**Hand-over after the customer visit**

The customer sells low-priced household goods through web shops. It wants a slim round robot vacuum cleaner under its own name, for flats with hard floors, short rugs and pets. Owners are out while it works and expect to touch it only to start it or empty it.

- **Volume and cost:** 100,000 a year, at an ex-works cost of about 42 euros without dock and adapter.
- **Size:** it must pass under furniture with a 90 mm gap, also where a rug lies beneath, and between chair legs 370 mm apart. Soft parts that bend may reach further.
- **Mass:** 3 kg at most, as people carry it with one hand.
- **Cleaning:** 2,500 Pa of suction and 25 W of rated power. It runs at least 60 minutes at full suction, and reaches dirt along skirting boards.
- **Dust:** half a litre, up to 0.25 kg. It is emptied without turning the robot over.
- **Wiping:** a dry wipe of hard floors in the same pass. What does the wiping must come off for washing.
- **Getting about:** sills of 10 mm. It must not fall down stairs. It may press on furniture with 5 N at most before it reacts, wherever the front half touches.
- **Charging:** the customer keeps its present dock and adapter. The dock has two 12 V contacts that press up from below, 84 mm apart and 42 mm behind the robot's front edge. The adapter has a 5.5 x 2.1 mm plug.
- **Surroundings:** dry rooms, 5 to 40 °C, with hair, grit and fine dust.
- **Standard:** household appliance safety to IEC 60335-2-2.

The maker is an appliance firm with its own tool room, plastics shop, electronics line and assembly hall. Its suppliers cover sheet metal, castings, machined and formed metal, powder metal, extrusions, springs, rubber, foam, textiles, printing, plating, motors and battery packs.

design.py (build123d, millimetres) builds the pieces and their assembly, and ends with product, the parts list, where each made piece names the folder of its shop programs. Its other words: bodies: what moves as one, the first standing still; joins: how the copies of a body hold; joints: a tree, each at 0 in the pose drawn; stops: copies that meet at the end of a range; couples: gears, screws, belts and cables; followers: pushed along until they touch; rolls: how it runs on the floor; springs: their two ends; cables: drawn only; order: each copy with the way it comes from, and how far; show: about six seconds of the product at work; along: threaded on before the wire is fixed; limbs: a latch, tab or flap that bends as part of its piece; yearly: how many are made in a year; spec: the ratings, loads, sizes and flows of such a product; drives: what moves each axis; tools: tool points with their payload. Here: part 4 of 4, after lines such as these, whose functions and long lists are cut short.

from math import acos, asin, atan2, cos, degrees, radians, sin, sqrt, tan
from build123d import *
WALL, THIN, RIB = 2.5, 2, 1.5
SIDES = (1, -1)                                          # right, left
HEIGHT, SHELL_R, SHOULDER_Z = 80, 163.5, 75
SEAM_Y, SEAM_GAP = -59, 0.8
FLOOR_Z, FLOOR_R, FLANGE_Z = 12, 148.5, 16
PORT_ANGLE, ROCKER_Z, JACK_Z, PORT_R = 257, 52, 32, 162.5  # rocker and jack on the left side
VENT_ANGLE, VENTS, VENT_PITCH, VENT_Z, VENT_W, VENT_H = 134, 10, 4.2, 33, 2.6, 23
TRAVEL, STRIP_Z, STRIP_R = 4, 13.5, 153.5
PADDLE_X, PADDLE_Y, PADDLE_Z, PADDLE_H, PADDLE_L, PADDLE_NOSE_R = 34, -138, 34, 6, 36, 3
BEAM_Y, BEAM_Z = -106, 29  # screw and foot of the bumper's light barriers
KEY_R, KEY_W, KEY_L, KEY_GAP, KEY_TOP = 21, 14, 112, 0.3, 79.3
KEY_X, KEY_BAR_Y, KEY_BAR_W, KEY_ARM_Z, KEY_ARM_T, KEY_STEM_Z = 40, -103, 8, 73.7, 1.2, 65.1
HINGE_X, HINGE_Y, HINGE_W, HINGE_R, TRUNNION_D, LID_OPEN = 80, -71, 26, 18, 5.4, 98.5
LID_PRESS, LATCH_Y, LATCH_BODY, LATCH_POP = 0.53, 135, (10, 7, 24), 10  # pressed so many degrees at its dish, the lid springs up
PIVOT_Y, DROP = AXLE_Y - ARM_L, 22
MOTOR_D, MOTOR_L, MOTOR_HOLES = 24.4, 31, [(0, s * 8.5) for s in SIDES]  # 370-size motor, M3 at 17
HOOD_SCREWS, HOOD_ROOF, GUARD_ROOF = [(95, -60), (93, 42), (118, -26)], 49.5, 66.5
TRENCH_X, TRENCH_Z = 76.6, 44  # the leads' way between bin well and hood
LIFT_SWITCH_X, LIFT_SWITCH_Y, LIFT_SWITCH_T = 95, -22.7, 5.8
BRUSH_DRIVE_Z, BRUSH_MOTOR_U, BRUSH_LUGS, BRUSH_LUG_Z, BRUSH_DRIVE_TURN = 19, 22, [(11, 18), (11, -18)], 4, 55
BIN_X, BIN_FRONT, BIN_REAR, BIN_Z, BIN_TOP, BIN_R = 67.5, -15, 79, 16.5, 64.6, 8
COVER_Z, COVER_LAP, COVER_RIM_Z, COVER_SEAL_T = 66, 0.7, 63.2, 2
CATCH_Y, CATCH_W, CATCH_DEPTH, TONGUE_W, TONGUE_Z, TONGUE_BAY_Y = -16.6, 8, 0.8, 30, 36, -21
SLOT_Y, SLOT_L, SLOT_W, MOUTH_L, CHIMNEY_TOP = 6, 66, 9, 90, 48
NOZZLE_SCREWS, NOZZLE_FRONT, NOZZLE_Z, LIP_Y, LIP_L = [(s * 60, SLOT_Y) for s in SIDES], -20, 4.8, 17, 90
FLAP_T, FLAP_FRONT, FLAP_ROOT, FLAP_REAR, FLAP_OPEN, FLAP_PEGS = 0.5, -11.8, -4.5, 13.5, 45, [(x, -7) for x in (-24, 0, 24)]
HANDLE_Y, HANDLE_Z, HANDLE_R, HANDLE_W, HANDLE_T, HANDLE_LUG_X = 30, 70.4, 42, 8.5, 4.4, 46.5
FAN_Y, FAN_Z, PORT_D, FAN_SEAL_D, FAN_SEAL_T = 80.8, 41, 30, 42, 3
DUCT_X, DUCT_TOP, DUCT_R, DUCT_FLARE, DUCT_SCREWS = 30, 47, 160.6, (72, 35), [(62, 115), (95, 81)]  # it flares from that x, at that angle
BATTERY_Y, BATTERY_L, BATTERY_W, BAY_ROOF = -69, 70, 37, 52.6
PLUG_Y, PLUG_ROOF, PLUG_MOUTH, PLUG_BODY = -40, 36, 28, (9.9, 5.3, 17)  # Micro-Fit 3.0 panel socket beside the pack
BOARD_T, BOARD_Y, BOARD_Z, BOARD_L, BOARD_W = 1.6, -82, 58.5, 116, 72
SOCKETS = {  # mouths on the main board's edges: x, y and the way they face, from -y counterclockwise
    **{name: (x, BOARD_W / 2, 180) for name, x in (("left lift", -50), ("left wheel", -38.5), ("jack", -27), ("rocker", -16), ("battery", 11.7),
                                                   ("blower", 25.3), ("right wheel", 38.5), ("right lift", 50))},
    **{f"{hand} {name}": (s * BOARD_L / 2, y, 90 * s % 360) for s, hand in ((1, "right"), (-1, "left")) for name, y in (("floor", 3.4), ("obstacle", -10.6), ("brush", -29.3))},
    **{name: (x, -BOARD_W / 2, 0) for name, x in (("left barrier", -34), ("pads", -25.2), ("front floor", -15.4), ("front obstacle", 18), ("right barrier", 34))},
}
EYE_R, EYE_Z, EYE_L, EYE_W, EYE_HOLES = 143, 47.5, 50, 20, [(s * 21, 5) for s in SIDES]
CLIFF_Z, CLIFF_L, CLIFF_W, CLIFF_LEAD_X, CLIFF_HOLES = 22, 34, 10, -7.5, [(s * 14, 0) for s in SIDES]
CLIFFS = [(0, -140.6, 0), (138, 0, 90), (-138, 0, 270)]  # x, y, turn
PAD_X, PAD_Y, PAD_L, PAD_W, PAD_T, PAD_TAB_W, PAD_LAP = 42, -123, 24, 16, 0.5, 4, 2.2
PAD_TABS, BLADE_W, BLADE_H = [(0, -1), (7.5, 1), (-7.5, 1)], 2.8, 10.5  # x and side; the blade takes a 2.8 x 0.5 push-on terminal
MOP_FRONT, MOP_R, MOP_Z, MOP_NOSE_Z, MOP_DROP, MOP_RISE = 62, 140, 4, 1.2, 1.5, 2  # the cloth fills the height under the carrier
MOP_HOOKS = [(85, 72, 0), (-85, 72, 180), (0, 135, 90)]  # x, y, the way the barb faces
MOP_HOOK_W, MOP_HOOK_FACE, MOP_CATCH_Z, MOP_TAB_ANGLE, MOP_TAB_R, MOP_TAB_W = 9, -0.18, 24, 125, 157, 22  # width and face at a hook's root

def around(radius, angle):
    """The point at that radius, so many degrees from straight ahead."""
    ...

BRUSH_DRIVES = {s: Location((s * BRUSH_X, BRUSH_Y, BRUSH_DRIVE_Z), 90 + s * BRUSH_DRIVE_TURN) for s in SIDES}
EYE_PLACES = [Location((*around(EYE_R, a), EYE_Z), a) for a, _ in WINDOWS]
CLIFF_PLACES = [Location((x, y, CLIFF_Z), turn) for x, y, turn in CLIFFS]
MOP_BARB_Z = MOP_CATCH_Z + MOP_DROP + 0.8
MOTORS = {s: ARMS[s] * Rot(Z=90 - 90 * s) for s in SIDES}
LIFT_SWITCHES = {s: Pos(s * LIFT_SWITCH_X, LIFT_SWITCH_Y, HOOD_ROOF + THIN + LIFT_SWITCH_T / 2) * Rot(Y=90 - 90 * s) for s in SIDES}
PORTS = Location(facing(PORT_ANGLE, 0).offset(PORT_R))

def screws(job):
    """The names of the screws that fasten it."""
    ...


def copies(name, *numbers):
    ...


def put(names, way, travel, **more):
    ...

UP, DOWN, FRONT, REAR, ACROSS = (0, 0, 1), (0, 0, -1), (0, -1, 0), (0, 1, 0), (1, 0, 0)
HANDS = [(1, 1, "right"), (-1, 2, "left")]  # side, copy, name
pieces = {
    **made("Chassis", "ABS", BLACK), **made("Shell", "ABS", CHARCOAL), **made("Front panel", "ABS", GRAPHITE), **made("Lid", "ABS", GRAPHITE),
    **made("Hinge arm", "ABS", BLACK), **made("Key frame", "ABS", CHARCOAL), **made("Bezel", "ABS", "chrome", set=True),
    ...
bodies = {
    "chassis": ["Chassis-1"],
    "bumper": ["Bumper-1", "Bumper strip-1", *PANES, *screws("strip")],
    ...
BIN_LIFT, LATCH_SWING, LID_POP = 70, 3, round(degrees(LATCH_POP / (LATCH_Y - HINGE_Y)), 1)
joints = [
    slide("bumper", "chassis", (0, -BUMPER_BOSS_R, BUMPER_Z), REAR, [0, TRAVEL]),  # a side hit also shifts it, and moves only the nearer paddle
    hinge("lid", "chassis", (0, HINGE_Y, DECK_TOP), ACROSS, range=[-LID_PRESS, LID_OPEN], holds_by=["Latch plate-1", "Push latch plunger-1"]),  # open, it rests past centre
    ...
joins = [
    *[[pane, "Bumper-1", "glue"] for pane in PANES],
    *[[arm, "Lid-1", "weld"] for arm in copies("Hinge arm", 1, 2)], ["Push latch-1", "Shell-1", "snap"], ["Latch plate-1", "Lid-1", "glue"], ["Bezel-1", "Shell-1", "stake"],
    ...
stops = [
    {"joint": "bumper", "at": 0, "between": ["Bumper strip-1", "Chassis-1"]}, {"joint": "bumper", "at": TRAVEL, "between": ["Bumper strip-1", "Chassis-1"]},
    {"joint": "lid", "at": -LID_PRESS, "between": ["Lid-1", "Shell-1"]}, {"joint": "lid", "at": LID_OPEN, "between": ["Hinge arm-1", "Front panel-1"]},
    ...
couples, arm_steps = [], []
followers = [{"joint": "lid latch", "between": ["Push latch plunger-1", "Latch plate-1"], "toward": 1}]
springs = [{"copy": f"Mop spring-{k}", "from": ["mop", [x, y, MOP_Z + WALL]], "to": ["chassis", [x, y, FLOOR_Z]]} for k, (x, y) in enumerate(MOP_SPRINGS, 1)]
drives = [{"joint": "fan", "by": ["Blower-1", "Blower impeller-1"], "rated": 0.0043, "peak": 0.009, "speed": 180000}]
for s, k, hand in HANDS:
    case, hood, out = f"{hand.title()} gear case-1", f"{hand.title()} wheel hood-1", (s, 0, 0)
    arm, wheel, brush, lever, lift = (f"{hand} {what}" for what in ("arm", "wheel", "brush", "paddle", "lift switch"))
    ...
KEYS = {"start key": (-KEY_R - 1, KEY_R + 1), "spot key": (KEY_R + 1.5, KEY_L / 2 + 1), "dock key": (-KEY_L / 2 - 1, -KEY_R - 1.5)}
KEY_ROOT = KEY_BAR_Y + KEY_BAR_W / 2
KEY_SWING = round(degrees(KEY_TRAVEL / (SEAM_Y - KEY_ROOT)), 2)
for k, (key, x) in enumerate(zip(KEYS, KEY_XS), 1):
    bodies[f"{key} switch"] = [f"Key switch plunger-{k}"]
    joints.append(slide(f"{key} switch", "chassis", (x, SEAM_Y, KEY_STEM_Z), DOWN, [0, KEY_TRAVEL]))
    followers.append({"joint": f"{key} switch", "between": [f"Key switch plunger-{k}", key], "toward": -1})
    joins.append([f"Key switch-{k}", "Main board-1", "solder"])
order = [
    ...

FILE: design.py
    {"put": ["Chassis-1"]},
    put([*copies("Charging pad", 1, 2), "Battery pad-1"], DOWN, 45),
    put("@nozzle", DOWN, 15), put(screws("nozzle"), UP, 60), put("Inlet seal-1", UP, 60),
    put("Battery socket-1", UP, 40),
    put(copies("Sensor cup", 1, 2, 3), UP, 60), put(copies("Light shield", 1, 2, 3), UP, 60), put(copies("Floor board", 1, 2, 3), UP, 50), put(screws("floor boards"), UP, 50),
    put(["@right arm", "@left arm"], UP, 75), put(["Right wheel hood-1", "Left wheel hood-1"], UP, 45), put(screws("hoods"), UP, 45),
    put([*copies("Lift switch", 1, 2), *copies("Lift switch lever", 1, 2)], UP, 25), put(copies("Wheel spring", 1, 2), UP, 20),
    put(["@right brush drive", "@left brush drive"], UP, 65), put(screws("brush drives"), UP, 55),
    put(copies("Paddle", 1, 2), UP, 45), put(screws("paddles"), UP, 40), put(copies("Paddle spring", 1, 2), UP, 45),
    {"put": copies("Light barrier", 1, 2), "path": [[0, 7, 0], [0, 0, 45]]}, put(screws("barriers"), UP, 45),
    put(copies("Blower pad", 1, 2), UP, 50), put("@blower", UP, 60), put(screws("blower"), UP, 55), put("Exhaust duct-1", UP, 55), put(screws("duct"), UP, 55),
    put("@ports", UP, 50), put(copies("Obstacle board", 1, 2, 3), UP, 25), put(screws("obstacle boards"), UP, 30),
    put("@main board", UP, 15), put(screws("main board"), UP, 20),
    put("@shell", UP, 60), put(screws("shell"), DOWN, 65),
    put("@bin", UP, BIN_LIFT, aside={name: [0, 0, 2 * HEIGHT] for name in bodies["lid"]}),  # the lid stands open
    put("@bumper", FRONT, 170), put("Bumper strip-1", DOWN, 20), put(screws("strip"), DOWN, 20),
    put("@caster", DOWN, 45), put("Battery-1", DOWN, 55), put("Battery door-1", DOWN, 20), put(screws("door"), DOWN, 25),
    put(["@right brush", "@left brush"], DOWN, 20), put([*screws("right brush"), *screws("left brush")], DOWN, 15), put("@mop", DOWN, 25),
]


def lead(d, colour, *corners, ends_on="chassis"):
    """A cable through its corner points, each rounded to a little over three diameters."""
    points = [Vector(corner) for corner in corners]
    ways = [(b - a).normalized() for a, b in zip(points, points[1:])]
    through = [(points[0], ways[0])]
    for corner, before, after in zip(points[1:], ways, ways[1:]):
        reach = 3.25 * d * tan(radians(before.get_angle(after)) / 2)
        through += [(corner - before * reach, before), (corner + after * reach, after)]
    through.append((points[-1], ways[-1]))
    owners = ["chassis"] * (len(through) - 1) + [ends_on]
    return {"d": d, "finish": f"{colour} plastic", "through": [[body, [round(v, 2) for v in at], [round(v, 3) for v in way]] for body, (at, way) in zip(owners, through)]}


def strands(d, colours, *corners, **more):
    """A lead whose wires run in two strands, side by side."""
    return [lead(d, colour, *[Vector(corner) + Vector(1, 1, 1) * (0.4 * d * t) for corner in corners], **more) for colour, t in zip(colours.split(), SIDES)]


def plug(name, run, aside=0):
    """A plug in its socket on the main board, and the first corner, so far out from the edge."""
    x, y, turn = SOCKETS[name]
    mouth = Location((x, y + BOARD_Y, LEAD_Z), turn)
    return (mouth * Pos(aside, 2)).position, (mouth * Pos(aside, -run)).position


def into(place, end, before):
    """The last corner and the end of a lead, from points on the piece that it feeds."""
    return (place * Pos(*before)).position, (place * Pos(*end)).position


# Rails
#   7.4 V, 4 A at most: the 2S2P pack, through the 5 A fuse and the rocker switch, which stops every drive
#   3.3 V, 0.5 A: step-down converter U1, which shuts off under 6 V; controller, radio, gyroscope, Hall encoders and all infrared sensors
#   12 V, 0.8 A: from the jack or the dock's pads, through D3 or D4 and the fuse F2, to the charger U4; it needs neither controller nor rocker
# Loads and inputs, each on its own keyed socket
#   Wheel motors, 0.25 A, held to 0.6 A: the two bridges of U3; their Hall encoders go to the controller in the same 5-core lead
#   Brush motors, 0.16 A, 0.43 A stalled: Q1 and Q2, two wires each on PH; the controller reads each one's shunt and stops them at a jam
#     The two are alike, and turn clockwise from above with plus on the red wire; the left socket is poled the other way, so both sweep inward
#   Blower, 2.4 A: its own driver, with PWM and tachometer; 4-core lead on XH; R26 keeps it off while the controller is down
#   Obstacle boards, 6-core; floor boards, 4-core; light barriers, 3-core; lift switches, two wires on PicoBlade: controller inputs
#   Battery, 3-core with thermistor, through a socket in its bay, and rocker switch, two wires, on 5 A Micro-Fit
#   Jack, two wires, and charging pads, one wire each, on two like XH sockets, which may be swapped; the pads' and the rocker's wires end in push-on terminals
LEAD_Z = BOARD_Z + BOARD_T + 2.4
EYE_SOCKET, CLIFF_SOCKET = (0, EYE_W / 2, BOARD_T + 2.4), (CLIFF_LEAD_X, 0, BOARD_T + 6)
BLADE_Y, BLADE_TOP = PAD_Y + PAD_W / 2 + 1.5 * PAD_T, FLOOR_Z + BLADE_H
XH_PITCH, PICOBLADE_PITCH = 2.5, 1.25
cables = [
    *strands(1.6, "red black", (19, BATTERY_Y + BATTERY_W / 2, 31), (19, -34, 31), (19, -34, 19), (-19, -34, 19), (-19, -46, 19), (0, PLUG_Y, 19), (0, PLUG_Y, PLUG_MOUTH)),
    *strands(1.6, "red black", *plug("battery", 16), (0, PLUG_Y, 56), (0, PLUG_Y, PLUG_MOUTH + PLUG_BODY[2])),
    lead(3, "black", *plug("blower", 18), (TRENCH_X, -26, HOOD_ROOF), (TRENCH_X, -4, TRENCH_Z), (TRENCH_X, 60, TRENCH_Z), (TRENCH_X, 104, 60), (-9, 131, 60), (-9, 131, FAN_Z + 4.5)),
    *strands(1.4, "red black", *plug("jack", 15), (-TRENCH_X, -26, TRENCH_Z + 2), (-TRENCH_X, -8, TRENCH_Z - 4), (-TRENCH_X, 58, TRENCH_Z - 4), (-136, 58, TRENCH_Z - 4),
         *into(PORTS, (0, JACK_Z, -13), (0, JACK_Z, -23))),
    *[lead(1.6, "red", *plug("rocker", 19 + t, 1.5 * t), (-TRENCH_X, t - 25, HOOD_ROOF + 1 + t), (-TRENCH_X, -4, TRENCH_Z + 2 + t), (-TRENCH_X, 58 + t, TRENCH_Z + 2 + t),
           (-135 - t, 58 + t, ROCKER_Z + 3 * t), *into(PORTS, (3.5 * t, ROCKER_Z, -17), (3.5 * t, ROCKER_Z, -24))) for t in SIDES],
    *[lead(1.2, colour, *plug("pads", BOARD_Y - BOARD_W / 2 - y, s * XH_PITCH / 2), (SOCKETS["pads"][0] + s * XH_PITCH / 2, y, z), (s * PAD_X, y, z), (s * PAD_X, BLADE_Y, z),
           (s * PAD_X, BLADE_Y, BLADE_TOP)) for s, colour, y, z in ((-1, "red", -124, 43), (1, "black", -123, 44))],
    *strands(1.7, "white green", *plug("front obstacle", 7.5), *into(EYE_PLACES[0], EYE_SOCKET, (0, EYE_W / 2 + 7.5, EYE_SOCKET[2]))),
    *strands(1.4, "yellow black", *plug("front floor", 8), (-15.4, -126, 41), *into(CLIFF_PLACES[0], CLIFF_SOCKET, (CLIFF_LEAD_X, 0, 41 - CLIFF_Z))),
]
for s, k, hand in HANDS:
    cables += [
        *strands(1.9, "red white", *plug(f"{hand} wheel", 10), (s * 28, PIVOT_Y, 55), *into(MOTORS[s], (0, 9, -MOTOR_L - 8), (0, 9, -MOTOR_L - 23)), ends_on=f"{hand} arm"),
        *strands(1.7, "white green", *plug(f"{hand} obstacle", 54), *into(EYE_PLACES[k], EYE_SOCKET, (0, EYE_W / 2 + 12, EYE_SOCKET[2]))),
        *strands(1.4, "yellow black", *plug(f"{hand} floor", 54), (s * CLIFFS[1][0], -35, LEAD_Z), *into(CLIFF_PLACES[k], CLIFF_SOCKET, (CLIFF_LEAD_X, 0, LEAD_Z - CLIFF_Z))),
        *strands(1.4, "orange black", *plug(f"{hand} barrier", 9), (s * PADDLE_X, -127, 48), (s * PADDLE_X, BEAM_Y - 6, 48), (s * PADDLE_X, BEAM_Y - 6, 2 * PADDLE_Z - BEAM_Z)),
        *[lead(1.2, colour, *plug(f"{hand} brush", 19 - 4.6 * s * t, t), (BRUSH_DRIVES[s] * Pos(BRUSH_MOTOR_U, 8 * t, 38.3)).position) for t, colour in ((-1, "red"), (1, "black"))],
        *[lead(1, "blue", *plug(f"{hand} lift", 9 - t, -s * t * PICOBLADE_PITCH / 2), (s * (LIFT_SWITCH_X + x), -47 - t, LEAD_Z + 1.5), (s * (LIFT_SWITCH_X + x), LIFT_SWITCH_Y + 11.5, LEAD_Z + 1.5),
               *into(LIFT_SWITCHES[s], (x, 6, 0), (x, 11.5, 0))) for t, x in ((1, 5.08), (-1, 0))],
    ]

limbs = [
    *[{"name": name, "of": "Key frame-1", "box": [[x0, KEY_ROOT + 0.2, KEY_STEM_Z - 1], [x1, SEAM_Y + KEY_R + 1, HEIGHT + 1]],
       "at": [(x0 + x1) / 2, KEY_ROOT, KEY_ARM_Z + KEY_ARM_T / 2], "axis": [-1, 0, 0], "range": [0, KEY_SWING]} for name, (x0, x1) in KEYS.items()],
    {"name": "flap", "of": "Flap-1", "box": [[-SLOT_L, FLAP_ROOT, -1], [SLOT_L, FLAP_REAR + 1, 2]], "at": [0, FLAP_ROOT, CHIMNEY_TOP + FLAP_T], "axis": [1, 0, 0], "range": [0, FLAP_OPEN]},
    {"name": "cover latch", "of": "Bin cover-1", "box": [[-TONGUE_W / 2 - 1, TONGUE_BAY_Y, TONGUE_Z - 1], [TONGUE_W / 2 + 1, BIN_FRONT, COVER_Z - 0.2]],
     "at": [0, CATCH_Y - 1.3, COVER_Z], "axis": [-1, 0, 0], "range": [0, LATCH_SWING]},
]
for k, (x, y, turn) in enumerate(MOP_HOOKS, 1):
    place = Location((x, y, MOP_Z + WALL), turn)
    room = (place * Pos(-2.4, 0, 0.2) * Box(3.7, MOP_HOOK_W + 1, MOP_BARB_Z, align=(Align.MIN, Align.CENTER, Align.MIN))).bounding_box()
    limbs.append({"name": f"mop hook {k}", "of": "Mop carrier-1", "box": [[round(v, 2) for v in corner] for corner in (room.min, room.max)],
                  "at": [round(v, 2) for v in (place * Pos(-1.15, 0)).position], "axis": [*map(round, around(1, turn)), 0], "range": [0, LATCH_SWING]})


def cleaning(seconds, distance):
    """Where brushes and fan stand after that long, and how far the robot has run."""
    return {"roll": distance, "right brush": 720 * seconds, "left brush": 720 * seconds, "fan": 2160 * seconds}


product = {
    "name": "Slim round robot vacuum cleaner",
    "yearly": 100000,
    "pieces": pieces, "bodies": bodies, "joins": joins, "joints": joints, "stops": stops, "couples": couples, "followers": followers,
    "springs": springs, "limbs": limbs, "drives": drives, "cables": cables, "order": order,
    "rolls": {"along": list(FRONT), "wheels": [["right wheel", "Tyre-1"], ["left wheel", "Tyre-2"], ["caster roller", "Caster roller-1"]]},
    "tools": [{"on": "Bin-1", "at": [0, HANDLE_Y, FAN_Z], "payload_kg": 0.25}],
    "show": [
        {"move": {"start key": KEY_SWING}, "seconds": 0.2}, {"move": {"start key": 0}, "light": True, "seconds": 0.2},
        {"move": {**cleaning(1.5, 350), "flap": FLAP_OPEN}, "seconds": 1.5, "steady": True},
        {"move": {"bumper": TRAVEL}, "seconds": 0.2},
        {"move": {**cleaning(3, 0), "bumper": 0, "caster": 180, "flap": 0}, "seconds": 1.5, "steady": True},
        {"move": {"lid": -LID_PRESS, "caster": 0}, "seconds": 0.2}, {"move": {"lid": LID_POP}, "seconds": 0.2}, {"move": {"lid": LID_OPEN}, "seconds": 0.6},
        {"move": {"bin handle": 90}, "seconds": 0.3}, {"move": {"bin": BIN_LIFT}, "seconds": 0.5}, {"move": {"bin handle": 0, "cover latch": LATCH_SWING}, "seconds": 0.3},
        {"move": {"bin cover": 90}, "seconds": 0.4}, {"move": {"bin cover": 0}, "seconds": 0.3}, {"move": {"cover latch": 0}, "seconds": 0.1},
        {"move": {"bin": 0}, "seconds": 0.4}, {"move": {"lid": 0}, "seconds": 0.5},
    ],
    "spec": {"size": [None, None, HEIGHT], "grams": 2500, "volts": 7.4, "watts": 25,
             "flows": [{"of": "air", "bar": 0.025, "in": [0, SLOT_Y, NOZZLE_Z + 2], "out": [*around(DUCT_R - 4, VENT_ANGLE), VENT_Z], "open": {"flap": FLAP_OPEN}}]},
}
